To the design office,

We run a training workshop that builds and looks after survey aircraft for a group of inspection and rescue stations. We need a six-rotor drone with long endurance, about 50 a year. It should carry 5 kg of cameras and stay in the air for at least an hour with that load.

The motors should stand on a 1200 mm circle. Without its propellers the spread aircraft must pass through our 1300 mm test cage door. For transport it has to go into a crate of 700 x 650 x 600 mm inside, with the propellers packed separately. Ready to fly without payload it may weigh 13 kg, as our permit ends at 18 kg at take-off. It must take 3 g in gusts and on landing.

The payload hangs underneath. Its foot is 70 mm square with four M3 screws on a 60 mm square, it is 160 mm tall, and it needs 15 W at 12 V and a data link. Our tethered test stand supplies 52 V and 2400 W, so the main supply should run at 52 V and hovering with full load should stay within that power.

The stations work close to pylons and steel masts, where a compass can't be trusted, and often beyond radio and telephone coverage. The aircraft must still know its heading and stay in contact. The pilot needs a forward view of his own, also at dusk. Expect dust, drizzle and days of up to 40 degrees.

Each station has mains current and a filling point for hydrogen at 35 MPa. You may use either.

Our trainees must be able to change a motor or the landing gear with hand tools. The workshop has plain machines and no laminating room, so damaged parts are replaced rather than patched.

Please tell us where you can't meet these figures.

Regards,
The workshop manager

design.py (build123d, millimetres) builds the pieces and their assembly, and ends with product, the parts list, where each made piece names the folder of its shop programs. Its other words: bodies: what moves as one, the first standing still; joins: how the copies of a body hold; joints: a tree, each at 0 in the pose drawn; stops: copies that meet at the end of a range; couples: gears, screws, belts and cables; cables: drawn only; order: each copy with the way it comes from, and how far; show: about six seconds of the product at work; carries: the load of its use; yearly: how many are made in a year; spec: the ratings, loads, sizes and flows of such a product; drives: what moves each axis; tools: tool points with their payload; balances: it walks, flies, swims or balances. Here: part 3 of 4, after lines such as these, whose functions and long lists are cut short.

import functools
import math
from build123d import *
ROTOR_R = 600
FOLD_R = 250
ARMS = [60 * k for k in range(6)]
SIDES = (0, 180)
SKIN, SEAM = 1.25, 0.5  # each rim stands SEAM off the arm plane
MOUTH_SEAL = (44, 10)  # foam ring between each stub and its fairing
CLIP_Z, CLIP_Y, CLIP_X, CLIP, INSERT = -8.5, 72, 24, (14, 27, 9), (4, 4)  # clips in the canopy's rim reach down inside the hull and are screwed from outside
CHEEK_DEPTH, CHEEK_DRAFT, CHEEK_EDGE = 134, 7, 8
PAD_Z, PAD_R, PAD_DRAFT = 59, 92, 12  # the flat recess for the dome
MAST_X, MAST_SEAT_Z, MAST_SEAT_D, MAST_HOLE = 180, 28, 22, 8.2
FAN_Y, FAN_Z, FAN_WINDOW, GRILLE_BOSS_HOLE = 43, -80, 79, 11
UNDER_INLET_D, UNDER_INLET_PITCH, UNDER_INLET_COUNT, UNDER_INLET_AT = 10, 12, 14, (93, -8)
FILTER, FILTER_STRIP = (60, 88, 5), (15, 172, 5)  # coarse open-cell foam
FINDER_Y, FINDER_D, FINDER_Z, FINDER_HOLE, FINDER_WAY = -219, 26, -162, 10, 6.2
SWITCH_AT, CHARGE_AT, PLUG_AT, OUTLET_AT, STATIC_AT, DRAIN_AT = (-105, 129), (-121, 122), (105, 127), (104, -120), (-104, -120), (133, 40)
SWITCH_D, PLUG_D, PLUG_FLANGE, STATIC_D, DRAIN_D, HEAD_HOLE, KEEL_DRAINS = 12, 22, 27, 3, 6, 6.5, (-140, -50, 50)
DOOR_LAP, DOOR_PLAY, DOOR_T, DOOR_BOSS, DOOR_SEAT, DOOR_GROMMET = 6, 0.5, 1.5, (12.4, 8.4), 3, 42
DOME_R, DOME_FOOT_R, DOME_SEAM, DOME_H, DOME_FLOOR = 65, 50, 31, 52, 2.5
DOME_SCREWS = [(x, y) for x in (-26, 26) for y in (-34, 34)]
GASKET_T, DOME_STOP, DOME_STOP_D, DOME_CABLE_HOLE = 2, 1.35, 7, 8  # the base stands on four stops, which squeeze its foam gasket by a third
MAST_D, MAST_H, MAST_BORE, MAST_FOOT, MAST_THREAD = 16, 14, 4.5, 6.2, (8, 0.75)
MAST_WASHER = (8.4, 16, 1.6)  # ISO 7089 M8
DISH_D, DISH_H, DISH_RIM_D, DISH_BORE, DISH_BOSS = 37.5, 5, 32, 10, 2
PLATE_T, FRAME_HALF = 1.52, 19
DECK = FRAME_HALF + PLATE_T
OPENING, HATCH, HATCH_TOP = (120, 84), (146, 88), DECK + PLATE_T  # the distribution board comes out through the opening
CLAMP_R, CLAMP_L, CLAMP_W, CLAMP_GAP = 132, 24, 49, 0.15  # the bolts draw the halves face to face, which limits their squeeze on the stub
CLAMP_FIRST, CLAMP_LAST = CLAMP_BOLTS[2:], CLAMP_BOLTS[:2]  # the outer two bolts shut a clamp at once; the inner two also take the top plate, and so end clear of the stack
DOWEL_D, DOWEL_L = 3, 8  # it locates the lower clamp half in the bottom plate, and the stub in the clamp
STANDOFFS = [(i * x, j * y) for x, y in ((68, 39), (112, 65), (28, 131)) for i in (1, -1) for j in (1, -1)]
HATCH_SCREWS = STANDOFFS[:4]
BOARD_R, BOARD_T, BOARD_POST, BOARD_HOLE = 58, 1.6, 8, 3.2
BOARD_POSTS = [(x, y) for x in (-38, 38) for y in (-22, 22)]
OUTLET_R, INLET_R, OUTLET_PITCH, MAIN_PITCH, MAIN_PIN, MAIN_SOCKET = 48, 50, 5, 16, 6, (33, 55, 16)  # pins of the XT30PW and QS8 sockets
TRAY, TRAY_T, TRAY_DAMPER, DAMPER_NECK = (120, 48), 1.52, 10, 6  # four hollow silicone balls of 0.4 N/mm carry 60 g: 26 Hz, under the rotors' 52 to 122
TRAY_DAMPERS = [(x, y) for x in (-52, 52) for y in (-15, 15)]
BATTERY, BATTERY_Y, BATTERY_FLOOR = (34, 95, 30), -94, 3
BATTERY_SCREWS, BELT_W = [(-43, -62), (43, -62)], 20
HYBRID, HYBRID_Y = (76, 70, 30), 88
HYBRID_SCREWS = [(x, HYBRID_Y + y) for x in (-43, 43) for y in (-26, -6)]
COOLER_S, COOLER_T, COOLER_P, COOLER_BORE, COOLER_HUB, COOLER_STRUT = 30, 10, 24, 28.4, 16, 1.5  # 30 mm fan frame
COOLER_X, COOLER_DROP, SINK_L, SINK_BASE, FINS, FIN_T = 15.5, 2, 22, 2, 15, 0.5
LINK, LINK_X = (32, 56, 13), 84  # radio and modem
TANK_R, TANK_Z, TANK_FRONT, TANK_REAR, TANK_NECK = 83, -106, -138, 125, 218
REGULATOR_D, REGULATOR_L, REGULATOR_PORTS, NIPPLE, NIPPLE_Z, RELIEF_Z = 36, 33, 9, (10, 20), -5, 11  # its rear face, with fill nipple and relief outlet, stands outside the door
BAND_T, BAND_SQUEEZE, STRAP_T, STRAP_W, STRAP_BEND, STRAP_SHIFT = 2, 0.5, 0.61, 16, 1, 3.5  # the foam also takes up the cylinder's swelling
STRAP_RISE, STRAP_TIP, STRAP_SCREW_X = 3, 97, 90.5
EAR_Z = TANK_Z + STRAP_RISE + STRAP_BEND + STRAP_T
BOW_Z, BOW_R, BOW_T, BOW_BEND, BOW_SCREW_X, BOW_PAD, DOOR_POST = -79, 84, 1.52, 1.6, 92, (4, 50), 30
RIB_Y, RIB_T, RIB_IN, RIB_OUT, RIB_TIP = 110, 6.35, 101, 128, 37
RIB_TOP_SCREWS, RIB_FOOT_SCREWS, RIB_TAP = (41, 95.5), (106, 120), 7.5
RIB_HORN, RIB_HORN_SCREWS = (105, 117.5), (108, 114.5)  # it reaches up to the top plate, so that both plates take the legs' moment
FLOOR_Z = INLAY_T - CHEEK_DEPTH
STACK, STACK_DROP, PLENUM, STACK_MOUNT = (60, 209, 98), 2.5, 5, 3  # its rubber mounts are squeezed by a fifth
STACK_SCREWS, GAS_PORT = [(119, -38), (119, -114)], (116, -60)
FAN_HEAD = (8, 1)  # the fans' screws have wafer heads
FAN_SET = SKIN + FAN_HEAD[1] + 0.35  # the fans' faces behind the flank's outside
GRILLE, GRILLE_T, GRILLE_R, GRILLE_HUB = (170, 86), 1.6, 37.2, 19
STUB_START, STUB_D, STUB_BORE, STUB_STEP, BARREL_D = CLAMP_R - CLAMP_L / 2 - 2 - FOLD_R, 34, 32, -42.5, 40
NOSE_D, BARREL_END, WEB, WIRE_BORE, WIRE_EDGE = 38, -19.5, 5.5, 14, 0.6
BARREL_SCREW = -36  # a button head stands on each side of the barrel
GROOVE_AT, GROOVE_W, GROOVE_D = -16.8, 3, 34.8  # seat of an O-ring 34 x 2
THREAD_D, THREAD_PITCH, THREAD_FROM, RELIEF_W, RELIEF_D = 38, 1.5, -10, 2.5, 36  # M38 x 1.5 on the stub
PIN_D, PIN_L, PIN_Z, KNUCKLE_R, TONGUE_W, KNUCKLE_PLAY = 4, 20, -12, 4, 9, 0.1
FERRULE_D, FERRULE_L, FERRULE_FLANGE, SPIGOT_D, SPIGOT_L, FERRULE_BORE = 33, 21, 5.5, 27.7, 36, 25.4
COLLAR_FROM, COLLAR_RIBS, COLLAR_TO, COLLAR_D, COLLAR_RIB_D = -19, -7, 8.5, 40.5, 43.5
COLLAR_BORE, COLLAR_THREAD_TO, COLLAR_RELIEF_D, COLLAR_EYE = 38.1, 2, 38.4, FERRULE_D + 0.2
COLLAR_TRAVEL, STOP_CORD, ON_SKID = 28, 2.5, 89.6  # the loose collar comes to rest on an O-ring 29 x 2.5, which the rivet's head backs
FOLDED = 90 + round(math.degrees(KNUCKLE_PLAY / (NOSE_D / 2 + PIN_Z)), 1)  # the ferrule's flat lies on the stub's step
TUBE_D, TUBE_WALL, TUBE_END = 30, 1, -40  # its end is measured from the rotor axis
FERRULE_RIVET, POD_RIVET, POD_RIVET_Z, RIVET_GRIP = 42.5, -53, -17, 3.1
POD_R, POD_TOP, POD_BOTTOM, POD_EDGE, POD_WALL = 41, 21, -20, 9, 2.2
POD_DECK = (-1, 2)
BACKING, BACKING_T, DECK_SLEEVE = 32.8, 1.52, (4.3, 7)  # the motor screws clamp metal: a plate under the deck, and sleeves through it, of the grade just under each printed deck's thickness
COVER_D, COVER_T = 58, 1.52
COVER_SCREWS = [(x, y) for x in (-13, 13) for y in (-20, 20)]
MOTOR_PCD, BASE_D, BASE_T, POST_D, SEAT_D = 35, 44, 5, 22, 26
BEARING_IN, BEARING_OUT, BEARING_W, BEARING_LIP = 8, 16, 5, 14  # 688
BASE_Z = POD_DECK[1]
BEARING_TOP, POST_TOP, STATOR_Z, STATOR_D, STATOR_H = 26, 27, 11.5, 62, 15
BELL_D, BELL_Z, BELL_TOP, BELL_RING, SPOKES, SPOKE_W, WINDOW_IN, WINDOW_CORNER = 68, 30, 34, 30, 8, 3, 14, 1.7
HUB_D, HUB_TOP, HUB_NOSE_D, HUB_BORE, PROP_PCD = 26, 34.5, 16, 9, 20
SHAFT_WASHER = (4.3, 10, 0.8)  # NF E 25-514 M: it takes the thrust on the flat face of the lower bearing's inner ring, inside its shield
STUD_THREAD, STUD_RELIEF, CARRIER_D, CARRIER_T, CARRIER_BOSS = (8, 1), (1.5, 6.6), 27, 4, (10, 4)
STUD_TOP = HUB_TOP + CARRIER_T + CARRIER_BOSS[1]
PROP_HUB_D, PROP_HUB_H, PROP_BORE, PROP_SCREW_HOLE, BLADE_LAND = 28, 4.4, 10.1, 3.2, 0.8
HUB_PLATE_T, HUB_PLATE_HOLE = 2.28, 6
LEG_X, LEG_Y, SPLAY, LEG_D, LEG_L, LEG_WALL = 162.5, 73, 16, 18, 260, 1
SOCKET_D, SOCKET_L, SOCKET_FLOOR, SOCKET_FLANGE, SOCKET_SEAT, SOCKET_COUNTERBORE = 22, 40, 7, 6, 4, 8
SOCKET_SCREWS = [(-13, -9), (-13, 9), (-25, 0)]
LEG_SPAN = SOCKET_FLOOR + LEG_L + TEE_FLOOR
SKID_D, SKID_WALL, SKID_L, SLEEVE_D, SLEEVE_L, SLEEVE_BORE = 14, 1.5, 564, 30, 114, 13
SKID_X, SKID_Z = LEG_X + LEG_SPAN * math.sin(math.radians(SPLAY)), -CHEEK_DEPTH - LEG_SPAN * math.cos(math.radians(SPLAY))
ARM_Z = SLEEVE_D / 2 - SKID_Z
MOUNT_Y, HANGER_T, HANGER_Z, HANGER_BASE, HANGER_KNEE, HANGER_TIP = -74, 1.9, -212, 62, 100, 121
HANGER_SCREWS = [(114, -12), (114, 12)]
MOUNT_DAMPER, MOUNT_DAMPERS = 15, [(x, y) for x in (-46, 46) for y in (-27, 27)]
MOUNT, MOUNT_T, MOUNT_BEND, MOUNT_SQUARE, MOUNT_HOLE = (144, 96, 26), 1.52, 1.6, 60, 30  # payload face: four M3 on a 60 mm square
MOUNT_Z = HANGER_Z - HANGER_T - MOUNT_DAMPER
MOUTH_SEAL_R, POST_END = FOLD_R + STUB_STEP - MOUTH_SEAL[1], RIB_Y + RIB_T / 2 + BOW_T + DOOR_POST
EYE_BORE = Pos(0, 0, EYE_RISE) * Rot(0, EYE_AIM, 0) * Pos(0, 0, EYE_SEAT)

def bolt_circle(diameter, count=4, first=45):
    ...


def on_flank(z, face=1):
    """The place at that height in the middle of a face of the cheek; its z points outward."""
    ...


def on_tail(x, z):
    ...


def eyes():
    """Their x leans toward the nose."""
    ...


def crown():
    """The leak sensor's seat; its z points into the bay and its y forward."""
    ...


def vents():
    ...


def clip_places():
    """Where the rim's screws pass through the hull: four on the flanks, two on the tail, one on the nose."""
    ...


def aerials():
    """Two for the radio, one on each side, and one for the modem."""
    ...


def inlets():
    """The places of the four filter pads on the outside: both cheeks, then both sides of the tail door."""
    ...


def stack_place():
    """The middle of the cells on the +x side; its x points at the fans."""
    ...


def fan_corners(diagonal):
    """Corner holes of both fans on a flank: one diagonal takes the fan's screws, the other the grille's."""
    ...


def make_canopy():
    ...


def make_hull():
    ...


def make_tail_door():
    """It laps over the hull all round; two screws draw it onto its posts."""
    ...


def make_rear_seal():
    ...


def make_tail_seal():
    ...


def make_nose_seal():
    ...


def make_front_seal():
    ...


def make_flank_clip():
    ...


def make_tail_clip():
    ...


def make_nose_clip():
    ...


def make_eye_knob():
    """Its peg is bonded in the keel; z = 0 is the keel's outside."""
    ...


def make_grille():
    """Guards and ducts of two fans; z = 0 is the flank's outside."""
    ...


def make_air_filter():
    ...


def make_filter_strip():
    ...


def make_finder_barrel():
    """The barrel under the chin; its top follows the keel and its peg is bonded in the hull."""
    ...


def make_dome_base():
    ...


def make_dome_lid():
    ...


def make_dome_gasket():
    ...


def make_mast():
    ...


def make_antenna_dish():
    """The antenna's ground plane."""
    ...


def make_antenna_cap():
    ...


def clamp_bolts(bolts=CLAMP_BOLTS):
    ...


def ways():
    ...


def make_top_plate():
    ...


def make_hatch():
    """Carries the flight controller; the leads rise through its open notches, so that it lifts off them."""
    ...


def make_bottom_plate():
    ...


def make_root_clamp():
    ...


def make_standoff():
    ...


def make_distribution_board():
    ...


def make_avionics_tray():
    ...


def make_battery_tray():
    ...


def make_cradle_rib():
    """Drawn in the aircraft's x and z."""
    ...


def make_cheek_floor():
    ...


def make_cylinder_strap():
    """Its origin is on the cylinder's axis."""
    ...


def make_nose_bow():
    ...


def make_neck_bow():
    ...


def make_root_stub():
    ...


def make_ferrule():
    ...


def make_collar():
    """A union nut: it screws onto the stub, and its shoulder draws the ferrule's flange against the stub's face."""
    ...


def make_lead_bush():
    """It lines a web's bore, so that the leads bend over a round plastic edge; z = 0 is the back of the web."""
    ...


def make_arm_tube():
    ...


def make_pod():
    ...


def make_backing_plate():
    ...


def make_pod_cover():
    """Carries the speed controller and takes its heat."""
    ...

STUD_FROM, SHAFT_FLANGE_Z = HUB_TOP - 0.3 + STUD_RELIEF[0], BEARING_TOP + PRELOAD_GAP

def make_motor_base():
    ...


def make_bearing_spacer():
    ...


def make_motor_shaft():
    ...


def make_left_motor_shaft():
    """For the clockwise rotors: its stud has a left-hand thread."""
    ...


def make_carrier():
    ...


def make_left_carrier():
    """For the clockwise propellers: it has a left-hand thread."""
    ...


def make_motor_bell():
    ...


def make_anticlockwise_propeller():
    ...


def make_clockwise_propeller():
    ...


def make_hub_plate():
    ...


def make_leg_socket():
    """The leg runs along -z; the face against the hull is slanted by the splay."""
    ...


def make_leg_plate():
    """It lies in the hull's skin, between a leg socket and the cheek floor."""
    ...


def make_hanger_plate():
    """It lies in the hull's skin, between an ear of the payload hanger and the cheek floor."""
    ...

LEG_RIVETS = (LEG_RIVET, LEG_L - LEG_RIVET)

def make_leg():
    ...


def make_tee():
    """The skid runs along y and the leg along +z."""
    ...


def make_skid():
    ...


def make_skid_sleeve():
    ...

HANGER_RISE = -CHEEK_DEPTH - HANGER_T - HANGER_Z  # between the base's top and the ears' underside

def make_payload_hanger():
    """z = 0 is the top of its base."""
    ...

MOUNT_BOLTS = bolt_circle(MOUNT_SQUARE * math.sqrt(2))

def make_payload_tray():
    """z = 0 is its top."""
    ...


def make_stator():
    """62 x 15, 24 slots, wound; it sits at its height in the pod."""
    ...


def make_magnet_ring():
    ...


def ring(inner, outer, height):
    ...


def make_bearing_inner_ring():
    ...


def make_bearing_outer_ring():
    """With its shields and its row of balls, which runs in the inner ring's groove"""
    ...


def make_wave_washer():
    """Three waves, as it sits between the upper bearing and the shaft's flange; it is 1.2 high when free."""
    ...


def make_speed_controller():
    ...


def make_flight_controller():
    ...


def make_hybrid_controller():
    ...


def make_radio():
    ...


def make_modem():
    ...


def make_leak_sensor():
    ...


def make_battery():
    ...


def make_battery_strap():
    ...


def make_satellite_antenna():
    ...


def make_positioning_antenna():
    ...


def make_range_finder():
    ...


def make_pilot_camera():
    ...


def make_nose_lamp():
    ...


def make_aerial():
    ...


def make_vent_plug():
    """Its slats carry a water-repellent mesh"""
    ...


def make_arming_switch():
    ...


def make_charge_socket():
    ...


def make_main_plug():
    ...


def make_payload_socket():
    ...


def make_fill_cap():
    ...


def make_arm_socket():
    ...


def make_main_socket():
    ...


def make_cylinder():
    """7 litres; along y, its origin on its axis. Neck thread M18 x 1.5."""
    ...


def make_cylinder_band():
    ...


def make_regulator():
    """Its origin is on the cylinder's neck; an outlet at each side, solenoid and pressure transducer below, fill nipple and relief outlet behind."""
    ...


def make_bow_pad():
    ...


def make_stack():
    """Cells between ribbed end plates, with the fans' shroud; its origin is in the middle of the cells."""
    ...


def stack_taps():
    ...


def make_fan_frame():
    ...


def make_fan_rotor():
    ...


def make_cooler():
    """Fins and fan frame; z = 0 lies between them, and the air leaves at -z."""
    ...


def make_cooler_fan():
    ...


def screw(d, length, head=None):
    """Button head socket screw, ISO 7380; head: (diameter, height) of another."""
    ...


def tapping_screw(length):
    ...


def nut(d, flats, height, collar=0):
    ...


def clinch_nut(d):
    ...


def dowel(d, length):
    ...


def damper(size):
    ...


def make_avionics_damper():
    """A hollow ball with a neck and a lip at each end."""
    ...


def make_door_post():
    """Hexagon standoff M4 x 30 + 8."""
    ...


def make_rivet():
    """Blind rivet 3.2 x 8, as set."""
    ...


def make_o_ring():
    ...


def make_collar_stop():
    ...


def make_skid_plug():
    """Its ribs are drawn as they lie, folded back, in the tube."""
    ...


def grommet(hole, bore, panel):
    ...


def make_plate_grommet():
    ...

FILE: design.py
def make_door_grommet():
    return grommet(DOOR_GROMMET, REGULATOR_D, DOOR_T)


# ================================================================ places
UP = Pos(0, 0, ARM_Z)
UNDER = Rot(180, 0, 0)
ALONG = Rot(0, 90, 0)  # turns z to +x
ARM = [UP * Rot(0, 0, a) for a in ARMS]
FOLD = [arm * Pos(FOLD_R, 0, 0) for arm in ARM]
POD = [arm * Pos(ROTOR_R, 0, 0) for arm in ARM]
PROP = [pod * Pos(0, 0, HUB_TOP + CARRIER_T + PROP_HUB_H / 2) * Rot(0, 0, 90) for pod in POD]
SIDE = [UP * Rot(0, 0, a) for a in SIDES]
FLANK = [side * on_flank(FAN_Z).location for side in SIDE]
FAN = [flank * Pos(y, 0, -FAN_SET) * UNDER for flank in FLANK for y in (-FAN_Y, FAN_Y)]
COOLER = [UP * Pos(x, HYBRID_Y + HYBRID[1] / 2, DECK + HYBRID[2] - COOLER_DROP + COOLER_S / 2) * Rot(-90, 0, 180) for x in (COOLER_X, -COOLER_X)]
RIB = [side * Pos(0, y, 0) for side in SIDE for y in (-RIB_Y, RIB_Y)]
HIP = [side * Pos(LEG_X, y, -CHEEK_DEPTH) for side in SIDE for y in (-LEG_Y, LEG_Y)]
LEG = [hip * Rot(0, -SPLAY, 0) for hip in HIP]

SKID = [side * Pos(SKID_X, 0, SKID_Z) for side in SIDE]
SKID_END = [skid * Rot(0, 0, a) * Pos(SKID_L / 2, 0, 0) for skid in SKID for a in (-90, 90)]
MAST = [side * Pos(MAST_X, 0, MAST_SEAT_Z) for side in SIDE]
TANK = UP * Pos(0, 0, TANK_Z)
DOME = UP * Pos(0, 0, PAD_Z + DOME_STOP)
BOARD_Z = BOARD_POST - FRAME_HALF
BOARD_TOP = BOARD_Z + BOARD_T
PILOT_Z = HATCH_TOP + TRAY_DAMPER + TRAY_T
HANGER, PAYLOAD = UP * Pos(0, MOUNT_Y, HANGER_Z), UP * Pos(0, MOUNT_Y, MOUNT_Z)
SWITCH, CHARGE, PLUG, OUTLET = (UP * Pos(*spot, -CHEEK_DEPTH) * UNDER for spot in (SWITCH_AT, CHARGE_AT, PLUG_AT, OUTLET_AT))
CELLS = [side * stack_place() for side in SIDE]
STRAP = [TANK * Rot(0, 0, a) * Pos(0, RIB_Y + STRAP_SHIFT, 0) for a in (180, 0)]
BOW = [UP * Pos(0, TANK_FRONT, BOW_Z) * Rot(0, 0, 180), UP * Pos(0, TANK_REAR, BOW_Z)]
BOW_EAR = [UP * Pos(i * BOW_SCREW_X, j * (RIB_Y + RIB_T / 2 + BOW_T), BOW_Z) * Rot(-90 * j, 0, 0) for j in (-1, 1) for i in (1, -1)]
DOOR_HOLE = UP * on_tail(0, TANK_Z).offset(DOOR_PLAY).location
CLIPS, VENT, AERIALS = ([UP * place.location for place in places] for places in (clip_places(), vents(), aerials()))
EYE = [UP * place.location for place in eyes()]
FINDER = UP * Pos(0, FINDER_Y, FINDER_Z)
INLET = [UP * place.location for place in inlets()]
RIVETS = ([fold * Pos(FERRULE_RIVET, 0, -TUBE_D / 2) * UNDER for fold in FOLD] + [pod * Pos(POD_RIVET, 0, POD_RIVET_Z) * UNDER for pod in POD]
          + [leg * Pos(-SOCKET_D / 2, 0, -SOCKET_FLOOR - x) * Rot(0, -90, 0) for leg in LEG for x in LEG_RIVETS])
LEAD_WAYS = ways()
FLIP = Rot(0, 180, 0)


def spread(piece, frames, points=((0, 0),), z=0.0, turn=Location()):
    """Copies of a piece at points of each frame."""
    return [frame * Pos(x, y, z) * turn * piece for frame in frames for x, y in points]


if __name__ == "__main__":
    m3x5, m3x8, m4x10, m4x45, lock_nut, thin_nut = screw(3, 5), screw(3, 8), screw(4, 10), screw(4, 45), nut(4, 7, 3.2, 1.8), nut(MAST_THREAD[0], 10, 2)
    assembly = Compound(children=[
        UP * Pos(0, 0, -DECK) * make_bottom_plate(),  # Bottom plate-1
        UP * Pos(0, 0, FRAME_HALF) * make_top_plate(),  # Top plate-1
        *[arm * Pos(CLAMP_R, 0, 0) * turn * clamp for clamp in [make_root_clamp()] for turn in (UNDER, Location()) for arm in ARM],  # Root clamp
        *spread(dowel(DOWEL_D, DOWEL_L), ARM, [(CLAMP_R, 0)], -DECK),  # Stub dowel
        *spread(m4x45, [UP], clamp_bolts(CLAMP_FIRST), FRAME_HALF),  # Clamp bolt
        *spread(m4x45, [UP], clamp_bolts(CLAMP_LAST), DECK),  # Clamp bolt
        *spread(clinch_nut(4), [UP], clamp_bolts(), -DECK, UNDER),  # Clamp nut
        *spread(make_standoff(), [UP], STANDOFFS, -FRAME_HALF),  # Standoff
        *spread(m3x8, [UP], STANDOFFS, -DECK, UNDER),  # Standoff screw
        *spread(m3x8, [UP], STANDOFFS[4:], DECK),  # Standoff screw
        UP * Pos(0, 0, DECK) * make_hatch(),  # Hatch-1
        *spread(m3x8, [UP], HATCH_SCREWS, HATCH_TOP),  # Hatch screw
        *spread(make_plate_grommet(), [UP], LEAD_WAYS, -DECK),  # Plate grommet
        *spread(make_plate_grommet(), [UP], LEAD_WAYS, FRAME_HALF),  # Plate grommet
        *spread(ring(3, 6, BOARD_POST), [UP], BOARD_POSTS, -FRAME_HALF),  # Board post
        *spread(m3x5, [UP], BOARD_POSTS, -DECK, UNDER),  # Board screw
        *spread(m3x5, [UP], BOARD_POSTS, BOARD_TOP),  # Board screw
        UP * Pos(0, 0, BOARD_Z) * make_distribution_board(),  # Distribution board-1
        *spread(make_arm_socket(), ARM, [(OUTLET_R, 0)], BOARD_TOP),  # Arm socket
        UP * Pos(0, INLET_R, BOARD_TOP) * Rot(0, 0, 90) * make_main_socket(),  # Main socket-1
        *spread(make_avionics_damper(), [UP], TRAY_DAMPERS, HATCH_TOP),  # Avionics damper
        UP * Pos(0, 0, HATCH_TOP + TRAY_DAMPER) * make_avionics_tray(),  # Avionics tray-1
        UP * Pos(0, 0, PILOT_Z) * make_flight_controller(),  # Flight controller-1
        UP * Pos(LINK_X, 0, DECK) * make_radio(),  # Radio-1
        UP * Pos(-LINK_X, 0, DECK) * make_modem(),  # Modem-1
        UP * Pos(0, HYBRID_Y, DECK) * make_hybrid_controller(),  # Hybrid controller-1
        *spread(make_cooler(), COOLER),  # Cooler
        *spread(make_cooler_fan(), COOLER),  # Cooler fan
        *spread(clinch_nut(3), [UP], BATTERY_SCREWS + HYBRID_SCREWS, FRAME_HALF, UNDER),  # Clinch nut
        *spread(m3x8, [UP], BATTERY_SCREWS, DECK + BATTERY_FLOOR),  # Tray screw
        *spread(screw(3, 6), [UP], HYBRID_SCREWS, DECK + 2),  # Controller screw
        UP * Pos(0, BATTERY_Y, DECK) * make_battery_tray(),  # Battery tray-1
        *spread(make_battery(), [UP], [(i * BATTERY[0] / 2, BATTERY_Y) for i in (1, -1)], DECK + BATTERY_FLOOR),  # Battery
        UP * Pos(0, BATTERY_Y, DECK) * make_battery_strap(),  # Battery strap-1

        *spread(make_cradle_rib(), RIB),  # Cradle rib
        *spread(m3x8, RIB, [(x, 0) for x in RIB_TOP_SCREWS], -FRAME_HALF),  # Rib screw
        *spread(m3x8, RIB, [(x, 0) for x in RIB_HORN_SCREWS], DECK),  # Rib screw
        *spread(make_cheek_floor(), SIDE, z=FLOOR_Z),  # Cheek floor
        *spread(screw(3, 10), RIB, [(x, 0) for x in RIB_FOOT_SCREWS], FLOOR_Z, UNDER),  # Floor screw
        *spread(make_stack(), CELLS),  # Fuel cell stack
        *[side * Pos(x, i * STACK[1] / 2, z) * Rot(-90 * i, 0, 0) * washer for washer in [ring(4.2, 12, STACK_MOUNT)] for side in SIDE for i in (-1, 1) for x, z in STACK_SCREWS],  # Stack mount
        *[side * Pos(x, i * (RIB_Y + RIB_T / 2), z) * Rot(-90 * i, 0, 0) * bolt for bolt in [screw(4, 16)] for side in SIDE for i in (-1, 1) for x, z in STACK_SCREWS],  # Stack screw
        *spread(make_fan_frame(), FAN),  # Fan frame
        *spread(make_fan_rotor(), FAN),  # Fan rotor
        *spread(screw(4, 30, FAN_HEAD), FLANK, fan_corners(-1), -FAN_SET),  # Fan screw
        TANK * make_cylinder(),  # Hydrogen cylinder-1
        TANK * Pos(0, TANK_NECK, 0) * make_regulator(),  # Regulator-1
        TANK * Pos(0, TANK_NECK + REGULATOR_L, NIPPLE_Z) * make_fill_cap(),  # Fill cap-1
        *spread(make_cylinder_band(), STRAP),  # Cylinder band
        *spread(make_cylinder_strap(), STRAP),  # Cylinder strap
        *spread(screw(3, 6), RIB, [(STRAP_SCREW_X, 0)], EAR_Z - STRAP_T, UNDER),  # Strap screw
        BOW[0] * make_nose_bow(),  # Nose bow-1
        BOW[1] * make_neck_bow(),  # Neck bow-1
        *spread(make_bow_pad(), BOW),  # Bow pad
        *spread(screw(4, 8), BOW_EAR[:2]),  # Bow screw
        *spread(make_door_post(), BOW_EAR[2:]),  # Door post

        UP * make_hull(),  # Hull-1
        UP * make_tail_door(),  # Tail door-1
        *spread(m4x10, BOW_EAR[2:], z=DOOR_POST + DOOR_SEAT),  # Door screw
        DOOR_HOLE * make_door_grommet(),  # Door grommet-1
        *[inlet * Pos(0, 0, -wall - FILTER[2]) * pad for pad in [make_air_filter()] for inlet, wall in zip(INLET, (SKIN, SKIN, DOOR_T, DOOR_T))],  # Air filter
        *spread(make_filter_strip(), [UP], [(i * UNDER_INLET_AT[0], UNDER_INLET_AT[1]) for i in (1, -1)], SKIN - CHEEK_DEPTH),  # Filter strip
        *spread(make_leg_plate(), HIP),  # Leg plate
        *spread(make_hanger_plate(), [UP], [(i * HANGER_SCREWS[0][0], MOUNT_Y) for i in (1, -1)], -CHEEK_DEPTH),  # Hanger plate
        *spread(make_grille(), FLANK),  # Grille
        *spread(screw(4, 35), FLANK, fan_corners(1), GRILLE_T),  # Grille screw
        *spread(make_aerial(), AERIALS),  # Aerial
        *spread(make_eye_knob(), EYE),  # Eye knob
        EYE[0] * EYE_BORE * make_pilot_camera(),  # Pilot camera-1
        EYE[1] * EYE_BORE * make_nose_lamp(),  # Nose lamp-1
        FINDER * make_finder_barrel(),  # Finder barrel-1
        FINDER * Pos(0, -5, 0) * make_range_finder(),  # Range finder-1
        SWITCH * make_arming_switch(),  # Arming switch-1
        CHARGE * make_charge_socket(),  # Charge socket-1
        *spread(nut(SWITCH_D, 14, 2), [SWITCH, CHARGE], z=-SKIN, turn=UNDER),  # Switch nut
        PLUG * make_main_plug(),  # Main plug-1
        PLUG * Pos(0, 0, -SKIN) * UNDER * nut(PLUG_D, 25, 3),  # Plug nut-1
        OUTLET * make_payload_socket(),  # Payload socket-1
        UP * make_canopy(),  # Canopy-1
        UP * make_nose_seal(),  # Nose seal-1
        UP * make_tail_seal(),  # Tail seal-1
        *spread(make_front_seal(), [UP, UP * FLIP]),  # Front seal
        *spread(make_rear_seal(), [UP, UP * FLIP]),  # Rear seal
        *spread(make_flank_clip(), CLIPS[:4]),  # Flank clip
        *spread(make_tail_clip(), CLIPS[4:6]),  # Tail clip
        CLIPS[6] * make_nose_clip(),  # Nose clip-1
        *spread(ring(3, INSERT[0], -INSERT[1]), CLIPS, z=-SKIN - 0.2),  # Clip insert
        *spread(m3x8, CLIPS),  # Rim screw
        *spread(make_vent_plug(), VENT),  # Vent plug
        UP * crown().location * make_leak_sensor(),  # Leak sensor-1
        *spread(make_mast(), MAST),  # Mast
        *spread(ring(*MAST_WASHER), MAST, z=-SKIN, turn=UNDER),  # Mast washer
        *spread(thin_nut, MAST, z=-SKIN - MAST_WASHER[2], turn=UNDER),  # Panel nut
        *spread(thin_nut, [OUTLET], z=-SKIN, turn=UNDER),  # Panel nut
        *spread(make_antenna_dish(), MAST, z=MAST_H),  # Antenna dish
        *spread(make_positioning_antenna(), MAST, z=MAST_H + DISH_H + DISH_BOSS),  # Positioning antenna
        *spread(make_antenna_cap(), MAST, z=MAST_H + DISH_H),  # Antenna cap
        UP * Pos(0, 0, PAD_Z) * make_dome_gasket(),  # Dome gasket-1
        DOME * make_dome_base(),  # Dome base-1
        *spread(screw(3, 12), [DOME], DOME_SCREWS, DOME_FLOOR),  # Dome screw
        *spread(ring(3.2, 7, 0.5), [UP], DOME_SCREWS, PAD_Z - SKIN, UNDER),  # Dome washer
        *spread(nut(3, 5.5, 2.4, 1.6), [UP], DOME_SCREWS, PAD_Z - SKIN - 0.5, UNDER),  # Dome nut
        DOME * Pos(0, 0, DOME_FLOOR) * make_satellite_antenna(),  # Satellite antenna-1
        DOME * Pos(0, 0, DOME_SEAM) * make_dome_lid(),  # Dome lid-1

        *spread(make_leg_socket(), LEG),  # Leg socket
        *spread(m4x10, HIP, SOCKET_SCREWS, -SOCKET_SEAT, UNDER),  # Leg screw
        *spread(make_leg(), LEG, z=-SOCKET_FLOOR, turn=ALONG),  # Leg
        *spread(make_tee(), LEG, z=-LEG_SPAN),  # Tee
        *spread(make_skid(), SKID, [(0, -SKID_L / 2)], turn=Rot(0, 0, 90)),  # Skid
        *spread(make_skid_sleeve(), SKID_END, [(-SLEEVE_L, 0)]),  # Skid sleeve
        *spread(make_skid_plug(), SKID_END, turn=ALONG),  # Skid plug
        HANGER * make_payload_hanger(),  # Payload hanger-1
        *spread(screw(4, 8), [HANGER], [(i * x, y) for i in (1, -1) for x, y in HANGER_SCREWS], HANGER_RISE, UNDER),  # Hanger screw
        *spread(damper(MOUNT_DAMPER), [PAYLOAD], MOUNT_DAMPERS),  # Payload damper
        *spread(lock_nut, [HANGER], MOUNT_DAMPERS),  # Damper nut
        *spread(lock_nut, [PAYLOAD], MOUNT_DAMPERS, -MOUNT_T, UNDER),  # Damper nut
        PAYLOAD * make_payload_tray(),  # Payload tray-1
        *spread(clinch_nut(3), [PAYLOAD], MOUNT_BOLTS),  # Clinch nut

        *spread(make_root_stub(), FOLD),  # Root stub
        *[fold * Pos(BARREL_SCREW, i * BARREL_D / 2, 0) * Rot(-90 * i, 0, 0) * head for head in [screw(3, 4)] for fold in FOLD for i in (1, -1)],  # Barrel screw
        *spread(ring(STUB_D, *MOUTH_SEAL), ARM, [(MOUTH_SEAL_R, 0)], turn=ALONG),  # Mouth seal
        *[fold * Rot(0, 0, a) * Pos(-WEB, 0, 0) * ALONG * bush for bush in [make_lead_bush()] for fold in FOLD for a in (0, 180)],  # Lead bush
        *spread(make_o_ring(), FOLD, [(GROOVE_AT + GROOVE_W / 2, 0)], turn=ALONG),  # Collar seal
        *spread(dowel(PIN_D, PIN_L), FOLD, [(0, PIN_L / 2)], PIN_Z, Rot(90, 0, 0)),  # Hinge pin
        *spread(make_ferrule(), FOLD),  # Ferrule
        *spread(make_collar(), FOLD),  # Collar
        *spread(make_arm_tube(), FOLD, [(FERRULE_L, 0)]),  # Arm tube
        *spread(make_collar_stop(), FOLD, [(COLLAR_TO + COLLAR_TRAVEL + STOP_CORD / 2, 0)], turn=ALONG),  # Collar stop
        *spread(make_pod(), POD),  # Pod
        *spread(make_rivet(), RIVETS),  # Rivet
        *spread(make_pod_cover(), POD, z=POD_BOTTOM),  # Pod cover
        *spread(tapping_screw(9.5), POD, COVER_SCREWS, POD_BOTTOM, UNDER),  # Cover screw
        *spread(make_speed_controller(), POD, z=POD_BOTTOM + COVER_T),  # Speed controller
        *spread(make_motor_base(), POD),  # Motor base
        *spread(ring(*DECK_SLEEVE, POD_DECK[1] - POD_DECK[0]), POD, bolt_circle(MOTOR_PCD), POD_DECK[0]),  # Deck sleeve
        *spread(make_backing_plate(), POD, z=POD_DECK[0] - BACKING_T),  # Backing plate
        *spread(m4x10, POD, bolt_circle(MOTOR_PCD), POD_DECK[0] - BACKING_T, UNDER),  # Motor screw
        *spread(make_stator(), POD),  # Stator
        *[pod * Pos(0, 0, z) * race for race in [make_bearing_outer_ring()] for pod in POD for z in (BASE_Z, BEARING_TOP - BEARING_W)],  # Bearing outer ring
        *[pod * Pos(0, 0, z) * race for race in [make_bearing_inner_ring()] for pod in POD for z in (BASE_Z, BEARING_TOP - BEARING_W)],  # Bearing inner ring
        *spread(make_bearing_spacer(), POD, z=BASE_Z + BEARING_W),  # Bearing spacer
        *spread(make_left_motor_shaft(), POD[0::2]),  # Left motor shaft
        *spread(make_motor_shaft(), POD[1::2]),  # Motor shaft
        *spread(make_wave_washer(), POD, z=BEARING_TOP),  # Wave washer
        *spread(ring(*SHAFT_WASHER), POD, z=BASE_Z - SHAFT_WASHER[2]),  # Shaft washer
        *spread(screw(4, 8), POD, z=BASE_Z - SHAFT_WASHER[2], turn=UNDER),  # Shaft screw
        *spread(make_motor_bell(), POD),  # Motor bell
        *spread(make_magnet_ring(), POD),  # Magnet ring
        *spread(make_left_carrier(), POD[0::2], z=HUB_TOP, turn=Rot(0, 0, 90)),  # Left carrier
        *spread(make_carrier(), POD[1::2], z=HUB_TOP, turn=Rot(0, 0, 90)),  # Carrier
        *spread(make_clockwise_propeller(), PROP[0::2]),  # Clockwise propeller
        *spread(make_anticlockwise_propeller(), PROP[1::2]),  # Anticlockwise propeller
        *spread(make_hub_plate(), PROP, z=PROP_HUB_H / 2),  # Hub plate
        *spread(screw(3, 10), PROP, bolt_circle(PROP_PCD), PROP_HUB_H / 2 + HUB_PLATE_T),  # Propeller screw
    ])


# ================================================================ the product
def copies(name, *numbers):
    return [f"{name}-{n}" for n in numbers]


def batch(name, k, each=1):
    """The copies of a piece that belong to arm, side or leg k, counted from 0."""
    return copies(name, *range(k * each + 1, (k + 1) * each + 1))


def one(name, k=0):
    return f"{name}-{k + 1}"


def at(frame, *local):
    return [round(v, 3) for v in (frame * Pos(*local)).position]


def way(frame, *direction):
    return [round(v, 5) for v in (frame * Pos(*direction)).position - frame.position]


def made(name, material, finish, **more):
    return {name: {"folder": name.lower().replace(" ", "_"), "material": material, "finish": finish, **more}}


def unit(name, sold_as, material, finish, grams, **more):
    return {name: {"bought": sold_as, "material": material, "finish": finish, "grams": grams, **more}}


def standard(size, *names):
    return {name: {"bought": size, "finish": "blackened steel"} for name in names}


def thread(male, d, pitch, start, end):
    return {"male": male, "d": d, "pitch": pitch, "from": list(start), "to": list(end)}


def studs(size):
    return [thread(True, 4, 0.7, (0, 0, 0), (0, 0, -10)), thread(True, 4, 0.7, (0, 0, size), (0, 0, size + 10))]


ALU, HARD_ALU, BENT_ALU = "aluminium 6061-T6", "aluminium 7075-T6", "aluminium 5052-H32"
BLACK, ANODISED, GREEN, RED, PALE = "#202022 plastic", "#232326 anodised", "#9ccb20 anodised", "#b01c24 anodised", "#c4c4c6 plastic"
FAN_NAME = "axial fan 80 x 80 x 25 with brushless motor, 12 V 1.5 A, 9000 rpm, 170 m3/h"
COOLER_NAME = "fan heat sink 30 x 30 x 33, skived aluminium, 1.5 K/W, axial fan with brushless motor, 12 V 0.05 A, 11000 rpm, 9 m3/h, 50 Pa"
MOTOR_NAME = "frameless brushless outrunner motor 6215, 24 slots, 28 magnets, 150 KV, 52 V 1000 W"
SEAL_NAME, CARBON = "EPDM T-section edge seal 5 x 3.7, cut to length", ("carbon-epoxy", "#26262a plastic")
STUD = [thread(True, *STUD_THREAD, (0, 0, STUD_FROM), (0, 0, STUD_TOP))]
STUD_NUT = [thread(False, *STUD_THREAD, (0, 0, 0), (0, 0, STUD_TOP - HUB_TOP))]
PIECES = {
    **made("Canopy", "ASA", BLACK), **made("Hull", "ASA", BLACK), **made("Grille", "PA12", BLACK), **made("Finder barrel", "PA12", BLACK), **made("Eye knob", "PA12", BLACK),
    **made("Tail door", "PA12", BLACK), **made("Flank clip", "PA12", BLACK), **made("Tail clip", "PA12", BLACK), **made("Nose clip", "PA12", BLACK),
    **made("Air filter", "foam", "dark grey foam"), **made("Filter strip", "foam", "dark grey foam"),
    **made("Dome base", "PA12", PALE), **made("Dome lid", "PA12", PALE), **made("Dome gasket", "foam", "black foam"),  # the gasket is closed-cell EPDM sponge
    **made("Mast", ALU, ANODISED, threads=[thread(True, *MAST_THREAD, (0, 0, -1.3), (0, 0, -MAST_FOOT))]), **made("Antenna dish", ALU, GREEN), **made("Antenna cap", "PA12", "#3c3c3e plastic"),
    **made("Top plate", ALU, ANODISED), **made("Hatch", ALU, ANODISED), **made("Bottom plate", ALU, ANODISED), **made("Root clamp", ALU, ANODISED), **made("Standoff", ALU, RED),
    **made("Distribution board", "FR4", "green"), **made("Avionics tray", ALU, ANODISED), **made("Battery tray", "PA12", "grey plastic"),
    **made("Cradle rib", ALU, "aluminium"), **made("Cheek floor", ALU, "aluminium"), **made("Cylinder strap", "stainless steel 304", "stainless steel"),
    **made("Nose bow", BENT_ALU, "aluminium"), **made("Neck bow", BENT_ALU, "aluminium"),
    **made("Root stub", HARD_ALU, ANODISED, threads=[thread(True, THREAD_D, THREAD_PITCH, (THREAD_FROM, 0, 0), (0, 0, 0))]),
    **made("Collar", ALU, "#38383b anodised", threads=[thread(False, THREAD_D, THREAD_PITCH, (THREAD_FROM, 0, 0), (COLLAR_THREAD_TO, 0, 0))]),
    **made("Ferrule", HARD_ALU, ANODISED), **made("Lead bush", "PA12", "white plastic"), **made("Pod", "PA12", BLACK), **made("Pod cover", ALU, ANODISED), **made("Backing plate", ALU, "aluminium"),
    **made("Motor base", ALU, "aluminium"), **made("Bearing spacer", ALU, "aluminium"), **made("Motor bell", ALU, GREEN), **made("Hub plate", ALU, ANODISED),
    **made("Motor shaft", "stainless steel 303", "stainless steel", threads=STUD), **made("Left motor shaft", "stainless steel 303", "stainless steel", threads=STUD),
    **made("Carrier", HARD_ALU, ANODISED, threads=STUD_NUT), **made("Left carrier", HARD_ALU, ANODISED, threads=STUD_NUT),
    **made("Leg plate", ALU, "aluminium"), **made("Hanger plate", ALU, "aluminium"),
    **made("Leg socket", ALU, ANODISED), **made("Tee", "PA12", BLACK), **made("Skid sleeve", "foam", "#2a2a2b foam"),
    **made("Payload hanger", BENT_ALU, ANODISED), **made("Payload tray", BENT_ALU, ANODISED),
    **unit("Clockwise propeller", "carbon propeller 22 x 9 inch, clockwise, balanced", *CARBON, 56), **unit("Anticlockwise propeller", "carbon propeller 22 x 9 inch, anticlockwise, balanced", *CARBON, 56),
    **unit("Arm tube", "roll-wrapped carbon tube 30 x 28, cut to length and drilled", *CARBON, 41), **unit("Leg", "roll-wrapped carbon tube 18 x 16, cut to length and drilled", *CARBON, 21),
    **unit("Skid", "roll-wrapped carbon tube 14 x 11, cut to length", *CARBON, 51),
    **unit("Stator", MOTOR_NAME, "electrical steel and copper", "copper", 165), **unit("Magnet ring", MOTOR_NAME, "steel and NdFeB", "blackened steel", 85),
    **unit("Speed controller", "brushless speed controller 40 A, 6 to 14 cells, potted", "aluminium", "#30508c anodised", 26),
    **unit("Fuel cell stack", "air-cooled hydrogen fuel cell stack 1500 W 58 V, 90 metal-plate cells, with fan shroud, purge valve and a self-sealing gas coupling at each end",
           "coated titanium and aluminium", "#8d9196 paint", 1700, threads=[thread(False, 4, 0.7, start, start + direction * depth) for start, direction, depth in stack_taps()]),
    **unit("Fan frame", FAN_NAME, "PBT-GF30", "black plastic", 50), **unit("Fan rotor", FAN_NAME, "PBT-GF30", "black plastic", 35),
    **unit("Hydrogen cylinder", "hydrogen cylinder 7 L 35 MPa, type IV, 166 x 440, filled", "carbon fibre", "#4a4f57 plastic", 2750,
           threads=[thread(False, 18, 1.5, (0, TANK_NECK, 0), (0, TANK_NECK - 18, 0))]),
    **unit("Regulator", "hydrogen regulator 35 MPa to 0.6 bar, with normally shut solenoid valve 12 V, pressure transducer, relief outlet, fill nipple and two self-sealing couplings, M18 x 1.5",
           "aluminium", "aluminium", 220,
           threads=[thread(True, 18, 1.5, (0, 0, 0), (0, -15, 0))]),
    **unit("Cylinder band", "soft EPDM foam band 166 x 2 x 16", "foam", "black foam", 2.5), **unit("Bow pad", "self-adhesive rubber strip 16 x 4, 70 long", "rubber EPDM", "black rubber", 5, flexible=True),
    **unit("Hybrid controller", "fuel cell hybrid controller, potted, 45 to 95 V in, step-down to 52 V 120 A, with fuse, current sensor, ideal diode and 49.8 V charger for the batteries, valve outputs and enable loop",
           "aluminium", "aluminium", 320),
    **unit("Cooler", COOLER_NAME, "aluminium", "aluminium", 21), **unit("Cooler fan", COOLER_NAME, "PBT-GF30", "black plastic", 3),
    **unit("Battery", "lithium polymer battery 6S 1200 mAh 100C, with protection board, enable input and thermistor", "lithium polymer", "#2456a8 plastic", 200),
    **unit("Battery strap", "hook-and-loop strap 20 x 250", "fabric", "red fabric", 5, flexible=True),
    **unit("Flight controller", "flight controller 5 V 3 W, two supply inputs, with gyros, accelerometers, two GNSS receivers and a barometer with static port", "PC-ABS", "#e0701c plastic", 40),
    **unit("Radio", "radio control and video link 12 V 6 W, 30 km", "aluminium", "#6a6e74 anodised", 45), **unit("Modem", "cellular modem 12 V 3 W", "ABS", "white plastic", 30),
    **unit("Satellite antenna", "satellite link antenna with transceiver 12 V 5 W", "ABS", "white plastic", 90),
    **unit("Positioning antenna", "active GNSS patch antenna, with coaxial lead and MMCX plug", "ceramic", "#c9a27a plastic", 10), **unit("Leak sensor", "hydrogen leak sensor 12 V", "stainless steel", "stainless steel", 4),
    **unit("Aerial", "self-adhesive flat dipole aerial 90 x 14, with coaxial lead and MMCX plug", "FR4", "black plastic", 3),
    **unit("Range finder", "laser range finder 5 V, 12 mm", "ABS", "black plastic", 2), **unit("Pilot camera", "pilot camera 5 V, 8 mm barrel", "ABS", "#303032 plastic", 3),
    **unit("Nose lamp", "LED lamp 5 V, 8 mm barrel, with resistor", "PC", "#303032 plastic", 2),
    **unit("Arming switch", "sealed push switch 12 mm, arming and motor cut", "aluminium", "red plastic", 8, threads=[thread(True, SWITCH_D, 0.75, (0, 0, 0), (0, 0, -12))]),

    **unit("Main plug", "anti-spark panel socket with loop plug 60 V 120 A, a third contact 60 A for the test stand's lead and two pilot contacts, M22", "PA6", "yellow plastic", 32, threads=[thread(True, PLUG_D, 1, (0, 0, 0), (0, 0, -12))]),
    **unit("Arm socket", "XT30PW board socket with plug, 30 A", "PA6", "yellow plastic", 3), **unit("Main socket", "QS8 board socket with plug, 110 A, 180 A peak", "PA6", "black plastic", 40),
    **unit("Charge socket", "sealed panel socket M12x0.75, 14 pins, 60 V 1.5 A, with dust cap", "brass", "nickel", 10, threads=[thread(True, SWITCH_D, 0.75, (0, 0, 0), (0, 0, -12))]),
    **unit("Switch nut", "thin panel nut M12x0.75, hexagon 14, 2 thick, brass", "brass", "nickel", 1, threads=[thread(False, SWITCH_D, 0.75, (0, 0, 0), (0, 0, 2))]),
    **unit("Plug nut", "thin panel nut M22x1, hexagon 25, 3 thick, brass", "brass", "nickel", 4, threads=[thread(False, PLUG_D, 1, (0, 0, 0), (0, 0, 3))]),
    **unit("Payload socket", "sealed panel socket M8x0.75, 8 pins, 12 V 1.5 A and data", "brass", "nickel", 5, threads=[thread(True, *MAST_THREAD, (0, 0, 0), (0, 0, -6))]),
    **unit("Panel nut", "thin panel nut M8x0.75, hexagon 10, 2 thick, brass", "brass", "nickel", 0.7, threads=[thread(False, *MAST_THREAD, (0, 0, 0), (0, 0, 2))]),
    **unit("Fill cap", "rubber dust cap for a 10 mm nipple", "rubber EPDM", "black rubber", 1, flexible=True),
    **unit("Door grommet", "rubber grommet for a 42 mm hole, 42 x 36, 1.5 mm panel", "rubber EPDM", "black rubber", 4.5, flexible=True),
    **unit("Nose seal", SEAL_NAME, "rubber EPDM", "black rubber", 2.8, flexible=True), **unit("Tail seal", SEAL_NAME, "rubber EPDM", "black rubber", 3.1, flexible=True),
    **unit("Front seal", SEAL_NAME, "rubber EPDM", "black rubber", 2.1, flexible=True), **unit("Rear seal", SEAL_NAME, "rubber EPDM", "black rubber", 2.2, flexible=True),
    **unit("Mouth seal", "closed-cell EPDM foam ring 34 x 44 x 10", "foam", "black foam", 0.9), **unit("Vent plug", "vent plug for a 9 mm hole, with water-repellent mesh", "PA6", "black plastic", 0.2),
    **unit("Door post", "male-female hexagon standoff M4 x 30 + 8, 7 across flats, aluminium", "aluminium", "aluminium", 3.5,
           threads=[thread(True, 4, 0.7, (0, 0, -1.05), (0, 0, -8)), thread(False, 4, 0.7, (0, 0, DOOR_POST), (0, 0, DOOR_POST - 8))]),
    **unit("Fan screw", "wafer head socket screw M4 x 30, head 8 x 1, steel", "steel", "blackened steel", 3.2, threads=[thread(True, 4, 0.7, (0, 0, 0), (0, 0, -30))]),
    **unit("Deck sleeve", "aluminium precision spacer M4 x 3, plain, outside 7, graded in length from 2.7 to 3.25 by 0.05", "aluminium", "aluminium", 0.2),
    **unit("Wave washer", "wave spring washer 8.1 x 10.6 x 0.15, 1.2 high when free, 15 N", "spring steel", "bright steel", 0.05, flexible=True),
    **unit("Shaft washer", "plain washer NF E 25-514 M, 4.3 x 10 x 0.8, stainless steel", "stainless steel", "stainless steel", 0.4),
    **unit("Avionics damper", "hollow silicone damper ball 12 x 10 for 6 mm holes, 0.4 N/mm", "silicone", "#3c78c8 rubber", 0.7, flexible=True),
    **unit("Payload damper", "rubber buffer mount 15 x 15 M4, two studs 10 mm", "rubber on steel plates", "black rubber", 8, threads=studs(MOUNT_DAMPER)),
    **unit("Stack mount", "rubber washer 4.2 x 12 x 3", "rubber EPDM", "black rubber", 0.4),
    **unit("Plate grommet", "rubber grommet for a 25 mm hole, 25 x 19, 1.5 mm panel", "rubber", "black rubber", 3, flexible=True),
    **unit("Board post", "aluminium round spacer M3 x 8, threaded, outside 6", "aluminium", "aluminium", 0.5, threads=[thread(False, 3, 0.5, (0, 0, 0), (0, 0, BOARD_POST))]),
    **unit("Skid plug", "ribbed tube end plug for tube dia. 14 x 1-2", "polyethylene", "black plastic", 0.8),
    **unit("Hinge pin", "hardened dowel pin 4 m6 x 20, steel, ISO 8734", "hardened steel, 60 HRC", "ground steel", 1.97),
    **unit("Rivet", "blind rivet ISO 15983 3.2 x 8, black stainless steel", "stainless steel", "blackened steel", 0.6, set=True),
    "Collar seal": {"bought": "ORING 34x2", "material": "rubber NBR"}, "Collar stop": {"bought": "ORING 29x2.5", "material": "rubber EPDM"},
    "Bearing outer ring": {"bought": "BEARING 688"}, "Bearing inner ring": {"bought": "BEARING 688"},
    "Stub dowel": {"bought": "ISO2338 3x8"}, "Clip insert": {"bought": "INSERT M3x4"}, "Dome washer": {"bought": "ISO7089 M3"}, "Dome nut": {"bought": "ISO10511 M3"}, "Mast washer": {"bought": "ISO7089 M8"},
    "Clamp nut": {"bought": "CLINCH M4"}, "Clinch nut": {"bought": "CLINCH M3"}, **standard("ISO10511 M4", "Damper nut"), **standard("TAPPING 2.9x9.5", "Cover screw"),
    **standard("ISO7380 M3x4", "Barrel screw"), **standard("ISO7380 M3x5", "Board screw"), **standard("ISO7380 M3x6", "Strap screw", "Controller screw"), **standard("ISO7380 M3x8", "Standoff screw", "Hatch screw", "Tray screw", "Rim screw", "Rib screw"),
    **standard("ISO7380 M3x10", "Floor screw", "Propeller screw"), **standard("ISO7380 M3x12", "Dome screw"),
    **standard("ISO7380 M4x8", "Bow screw", "Shaft screw", "Hanger screw"), **standard("ISO7380 M4x10", "Leg screw", "Motor screw", "Door screw"), **standard("ISO7380 M4x16", "Stack screw"),
    **standard("ISO7380 M4x35", "Grille screw"), **standard("ISO7380 M4x45", "Clamp bolt"),
}

SIX = range(6)
HAND = [-1, 1] * 3  # rotors 1, 3 and 5 turn clockwise
PROPELLERS, SHAFTS, CARRIERS = ([one(names[HAND[k] > 0], k // 2) for k in SIX]
                                for names in (("Clockwise propeller", "Anticlockwise propeller"), ("Left motor shaft", "Motor shaft"), ("Left carrier", "Carrier")))
SEALS = ["Nose seal-1", "Tail seal-1", *batch("Front seal", 0, 2), *batch("Rear seal", 0, 2)]
RIM_CLIPS = [*batch("Flank clip", 0, 4), *batch("Tail clip", 0, 2), "Nose clip-1"]
UNSCREWED, SPUN_OFF = 360 * COLLAR_TRAVEL / THREAD_PITCH, 360 * (STUD_TOP - HUB_TOP) / STUD_THREAD[1]
BODIES = {"frame": ["Bottom plate-1"]}
JOINTS, COUPLES, DRIVES, STOPS = [], [], [], []
JOINS = ([[nut_, "Bottom plate-1", "press"] for nut_ in batch("Clamp nut", 0, 24)] + [[nut_, "Top plate-1", "press"] for nut_ in batch("Clinch nut", 0, 6)]
         + [[nut_, "Payload tray-1", "press"] for nut_ in copies("Clinch nut", 7, 8, 9, 10)]
         + [[socket, "Distribution board-1", "solder"] for socket in batch("Arm socket", 0, 6) + ["Main socket-1"]]
         + [[part, "Hull-1", "glue"] for part in batch("Air filter", 0, 2) + batch("Filter strip", 0, 2) + batch("Eye knob", 0, 2) + batch("Aerial", 0, 3) + ["Finder barrel-1"]
            + batch("Leg plate", 0, 4) + batch("Hanger plate", 0, 2)]
         + [[part, "Canopy-1", "glue"] for part in SEALS + RIM_CLIPS + batch("Vent plug", 0, len(VENT))] + [[pad, "Tail door-1", "glue"] for pad in batch("Air filter", 1, 2)]
         + [[one("Clip insert", k), clip, "press"] for k, clip in enumerate(RIM_CLIPS)]
         + [[ring_, plate, "snap"] for k, plate in enumerate(("Bottom plate-1", "Top plate-1")) for ring_ in batch("Plate grommet", k, 4)]
         + [[ball, sheet, "snap"] for ball in batch("Avionics damper", 0, 4) for sheet in ("Hatch-1", "Avionics tray-1")]
         + [["Range finder-1", "Finder barrel-1", "glue"], ["Pilot camera-1", "Eye knob-1", "glue"], ["Nose lamp-1", "Eye knob-2", "glue"], ["Fill cap-1", "Regulator-1", "press"],
            ["Door grommet-1", "Tail door-1", "snap"], ["Bow pad-1", "Nose bow-1", "glue"], ["Bow pad-2", "Neck bow-1", "glue"], ["Dome lid-1", "Dome base-1", "snap"], ["Satellite antenna-1", "Dome base-1", "glue"],
            ["Flight controller-1", "Avionics tray-1", "glue"], ["Radio-1", "Top plate-1", "glue"], ["Modem-1", "Top plate-1", "glue"], ["Leak sensor-1", "Canopy-1", "glue"]]
         + [["Battery strap-1", part, "tie"] for part in ("Battery-1", "Battery-2", "Battery tray-1")])
for k in range(2):
    JOINS += [[one("Positioning antenna", k), one("Antenna dish", k), "glue"], [one("Antenna cap", k), one("Antenna dish", k), "glue"],
              [one("Antenna dish", k), one("Mast", k), "glue"], [one("Cylinder band", k), one("Cylinder strap", k), "glue"]]
for k in range(4):
    JOINS += [[one("Leg", k), one("Leg socket", k), "glue"], [one("Leg", k), one("Tee", k), "glue"], [one("Skid", k // 2), one("Tee", k), "glue"],
              [one("Skid sleeve", k), one("Skid", k // 2), "press"], [one("Skid plug", k), one("Skid", k // 2), "press"]]
for k in SIX:
    arm, rotor, hub, collar, fold = (f"{name} {k + 1}" for name in ("arm", "rotor", "propeller", "collar", "fold"))
    stub_bush, ferrule_bush = batch("Lead bush", k, 2)
    BODIES[arm] = ([one(name, k) for name in ("Ferrule", "Arm tube", "Collar stop", "Pod", "Pod cover", "Speed controller", "Backing plate", "Motor base", "Stator", "Bearing spacer")] + [ferrule_bush]
                   + copies("Rivet", k + 1, k + 7) + batch("Cover screw", k, 4) + batch("Deck sleeve", k, 4) + batch("Motor screw", k, 4) + batch("Bearing outer ring", k, 2))
    BODIES[rotor] = [SHAFTS[k]] + [one(name, k) for name in ("Motor bell", "Magnet ring", "Wave washer", "Shaft washer", "Shaft screw")] + batch("Bearing inner ring", k, 2)
    BODIES[hub] = [CARRIERS[k], PROPELLERS[k], one("Hub plate", k)] + batch("Propeller screw", k, 4)
    BODIES[collar] = [one("Collar", k)]
    JOINS += [[one(a, k), one(b, k), how] for a, b, how in (("Stub dowel", "Root clamp", "press"), ("Hinge pin", "Root stub", "glue"), ("Mouth seal", "Root stub", "glue"), ("Ferrule", "Arm tube", "glue"),
                                                           ("Collar stop", "Arm tube", "press"), ("Pod", "Arm tube", "glue"), ("Speed controller", "Pod cover", "glue"), ("Stator", "Motor base", "glue"),
                                                           ("Magnet ring", "Motor bell", "glue"))]
    JOINS += [[SHAFTS[k], one("Motor bell", k), "press"], [one("Shaft screw", k), SHAFTS[k], "glue"], [stub_bush, one("Root stub", k), "glue"], [ferrule_bush, one("Ferrule", k), "glue"]]
    JOINS += [[race, one("Motor base", k), "glue"] for race in batch("Bearing outer ring", k, 2)]
    # An arm folds once its propeller is spun off and its collar unscrewed; the aircraft stays on its skids, with the pods 11 above the floor
    folded, rest = (ON_SKID, [one("Pod", k), one("Skid", k // 3)]) if ARMS[k] in SIDES else (FOLDED, [one("Ferrule", k), one("Root stub", k)])
    JOINTS += [{"name": fold, "type": "hinge", "on": "frame", "moves": arm, "at": at(FOLD[k], 0, 0, PIN_Z), "axis": way(ARM[k], 0, 1, 0), "range": [0, folded],
                "after": {f"{collar}.turn": UNSCREWED, hub: HAND[k] * SPUN_OFF}, "holds_by": [one("Collar", k), one("Ferrule", k)]},
               {"name": collar, "type": "turn-slide", "on": arm, "moves": collar, "at": at(FOLD[k], 0, 0, 0), "axis": way(ARM[k], 1, 0, 0), "range": {"slide": [0, COLLAR_TRAVEL], "turn": [0, UNSCREWED]}},
               {"name": rotor, "type": "hinge", "on": arm, "moves": rotor, "at": at(POD[k], 0, 0, BELL_TOP), "axis": [0, 0, 1]},
               {"name": hub, "type": "screw", "on": rotor, "moves": hub, "at": at(POD[k], 0, 0, HUB_TOP), "axis": [0, 0, 1], "pitch": HAND[k] * STUD_THREAD[1], "range": sorted((0, HAND[k] * SPUN_OFF)), "comes_out": True}]
    STOPS += [{"joint": fold, "at": 0, "between": [one("Ferrule", k), one("Root stub", k)]}, {"joint": fold, "at": folded, "between": rest},
              {"joint": f"{collar}.slide", "at": 0, "between": [one("Collar", k), one("Ferrule", k)]}, {"joint": f"{collar}.slide", "at": COLLAR_TRAVEL, "between": [one("Collar", k), one("Collar stop", k)]},
              {"joint": hub, "at": 0, "between": [CARRIERS[k], one("Motor bell", k)]}]
    COUPLES += [{"follows": f"{collar}.slide", "drive": f"{collar}.turn", "ratio": THREAD_PITCH / 360, "between": [one("Collar", k), one("Root stub", k)]}]
    # 150 KV gives 0.064 N m an ampere: 19 A rated, 31 A peak; 4800 rpm
    DRIVES += [{"joint": rotor, "by": [one("Stator", k), one("Magnet ring", k)], "rated": 1.2, "peak": 2.0, "speed": 28800, "brake": False}]
for k in range(4):
    fan = f"fan {k + 1}"
    BODIES[fan] = [one("Fan rotor", k)]
    JOINTS += [{"name": fan, "type": "hinge", "on": "frame", "moves": fan, "at": at(FAN[k], 0, 0, 0), "axis": way(FAN[k], 0, 0, 1)}]
    DRIVES += [{"joint": fan, "by": [one("Fan frame", k), one("Fan rotor", k)], "rated": 0.012, "peak": 0.02, "speed": 54000, "brake": False}]
for k, cooler in enumerate(COOLER):
    fan = f"fan {len(FAN) + k + 1}"
    BODIES[fan] = [one("Cooler fan", k)]
    JOINS += [[one("Cooler", k), "Hybrid controller-1", "glue"]]
    JOINTS += [{"name": fan, "type": "hinge", "on": "frame", "moves": fan, "at": at(cooler, 0, 0, 0), "axis": way(cooler, 0, 0, 1)}]
    DRIVES += [{"joint": fan, "by": [one("Cooler", k), one("Cooler fan", k)], "rated": 0.0002, "peak": 0.0004, "speed": 66000, "brake": False}]


# ---------------------------------------------------------------- order of assembly
def put(what, direction=None, travel=30, frame=UP, **more):
    step = {"put": [what] if isinstance(what, str) else what, **more}
    return {**step, "from": way(frame, *direction), "travel": travel} if direction else step


def group(name, *steps):
    return {"group": name, "steps": list(steps)}


TOP, BOTTOM, OUT, IN, AFT, FORE = (0, 0, 1), (0, 0, -1), (1, 0, 0), (-1, 0, 0), (0, 1, 0), (0, -1, 0)


def arm_steps(k):
    name, f = lambda piece: one(piece, k), ARM[k]
    bearing = lambda n: [one("Bearing outer ring", 2 * k + n), one("Bearing inner ring", 2 * k + n)]
    bushes = batch("Lead bush", k, 2)
    return [group(f"bell {k + 1}", put(name("Motor bell")), put(SHAFTS[k], BOTTOM, 20), put(name("Magnet ring"), BOTTOM, 40), put(name("Wave washer"), BOTTOM, 30)),
            group(f"motor {k + 1}", put(name("Motor base")), put(name("Stator"), TOP), put(bearing(1), BOTTOM), put(name("Bearing spacer"), BOTTOM), put(bearing(0), BOTTOM),
                  put(f"@bell {k + 1}", TOP, 40), put(name("Shaft washer"), BOTTOM), put(name("Shaft screw"), BOTTOM)),
            group(f"cover {k + 1}", put(name("Pod cover")), put(name("Speed controller"), TOP)),
            group(f"arm {k + 1}", put(name("Root stub")), put(bushes[0], IN, 140, f), put(name("Mouth seal"), IN, 95, f), put(name("Collar seal"), OUT, 30, f),
                  *[put(one("Barrel screw", 2 * k + n), side, 10, f) for n, side in enumerate((AFT, FORE))],
                  put(name("Ferrule"), OUT, 20, f), put(bushes[1], OUT, 65, f), put(name("Hinge pin"), (0, 1, 0), 35, f),
                  put(name("Collar"), OUT, 85, f), put(name("Arm tube"), OUT, 50, f), put(name("Collar stop"), OUT, 290, f), put(name("Rivet"), BOTTOM, 15), put(name("Pod"), OUT, 35, f), put(one("Rivet", 6 + k), BOTTOM, 15),
                  put(batch("Deck sleeve", k, 4), TOP), put(f"@motor {k + 1}", TOP), put(name("Backing plate"), BOTTOM), put(batch("Motor screw", k, 4), BOTTOM, 35),
                  put(f"@cover {k + 1}", BOTTOM, 20), put(batch("Cover screw", k, 4), BOTTOM, 15)),
            group(f"clamp {k + 1}", put(name("Root clamp")), put(name("Stub dowel"), BOTTOM, 10)),
            group(f"propeller {k + 1}", put(CARRIERS[k]), put(PROPELLERS[k], TOP, 20), put(name("Hub plate"), TOP, 10), put(batch("Propeller screw", k, 4), TOP, 20))]


def side_steps(k):
    f, pair = SIDE[k], lambda piece, n, each: batch(piece, 2 * k + n, each)
    power, gear = [put(one("Fuel cell stack", k))], [put(one("Skid", k))]
    legs = []
    for n, i in enumerate((-1, 1)):
        end, leg = (0, i, 0), 2 * k + n
        power += [put(pair("Stack mount", n, 2), end, 20, f), put(pair("Cradle rib", n, 1), end, 30, f), put(pair("Stack screw", n, 2), end, 25, f),
                  put([one("Fan frame", leg), one("Fan rotor", leg)], TOP, 20, FLANK[k]), put(pair("Fan screw", n, 2), TOP, 40, FLANK[k])]
        legs += [group(f"leg {leg + 1}", put(one("Leg", leg)), put(one("Leg socket", leg), TOP, 40, LEG[leg]), put(one("Tee", leg), BOTTOM, 35, LEG[leg]),
                       put(batch("Rivet", 6 + leg, 2), IN, 15, LEG[leg]))]
        gear += [put(f"@leg {leg + 1}", end, 250, f), put(one("Skid sleeve", leg), end, 125, f), put(one("Skid plug", leg), end, 15, f)]
    return [group(f"power {k + 1}", *power, put(one("Cheek floor", k), BOTTOM), put(batch("Floor screw", k, 4), BOTTOM, 15)), *legs, group(f"gear {k + 1}", *gear)]


ORDER = [
    *[step for k in SIX for step in arm_steps(k)], *side_steps(0), *side_steps(1),
    group("board", put("Distribution board-1"), put(batch("Arm socket", 0, 6) + ["Main socket-1"], TOP)),
    group("top deck", put("Top plate-1"), put(batch("Clinch nut", 0, 6), BOTTOM, 10), put(batch("Plate grommet", 1, 4), TOP, 8)),
    group("avionics", put("Hatch-1"), put(batch("Avionics damper", 0, 4), TOP, 15), put("Avionics tray-1", TOP, 15), put("Flight controller-1", TOP)),
    group("batteries", put("Battery tray-1"), put("Battery-1", TOP), put("Battery-2", TOP), put("Battery strap-1", in_place="wound")),
    group("cylinder", put("Hydrogen cylinder-1"), put("Regulator-1", AFT), put("Fill cap-1", AFT, 15)),
    group("nose bow", put("Nose bow-1"), put("Bow pad-1", AFT)), group("neck bow", put("Neck bow-1"), put("Bow pad-2", FORE)),
    *[group(f"strap {k + 1}", put(one("Cylinder strap", k)), put(one("Cylinder band", k), TOP, 100)) for k in range(2)],
    *[group(f"eye {k + 1}", put(one("Eye knob", k)), put(part, TOP, 15, EYE[k] * EYE_BORE)) for k, part in enumerate(("Pilot camera-1", "Nose lamp-1"))],
    *[group(f"clip {k + 1}", put(clip), put(one("Clip insert", k), TOP, 10, CLIPS[k])) for k, clip in enumerate(RIM_CLIPS)],
    group("door", put("Tail door-1"), put("Door grommet-1", TOP, 10, DOOR_HOLE), *[put(one("Air filter", k), BOTTOM, 15, INLET[k]) for k in (2, 3)]),
    group("finder", put("Finder barrel-1"), put("Range finder-1", BOTTOM, 15)),
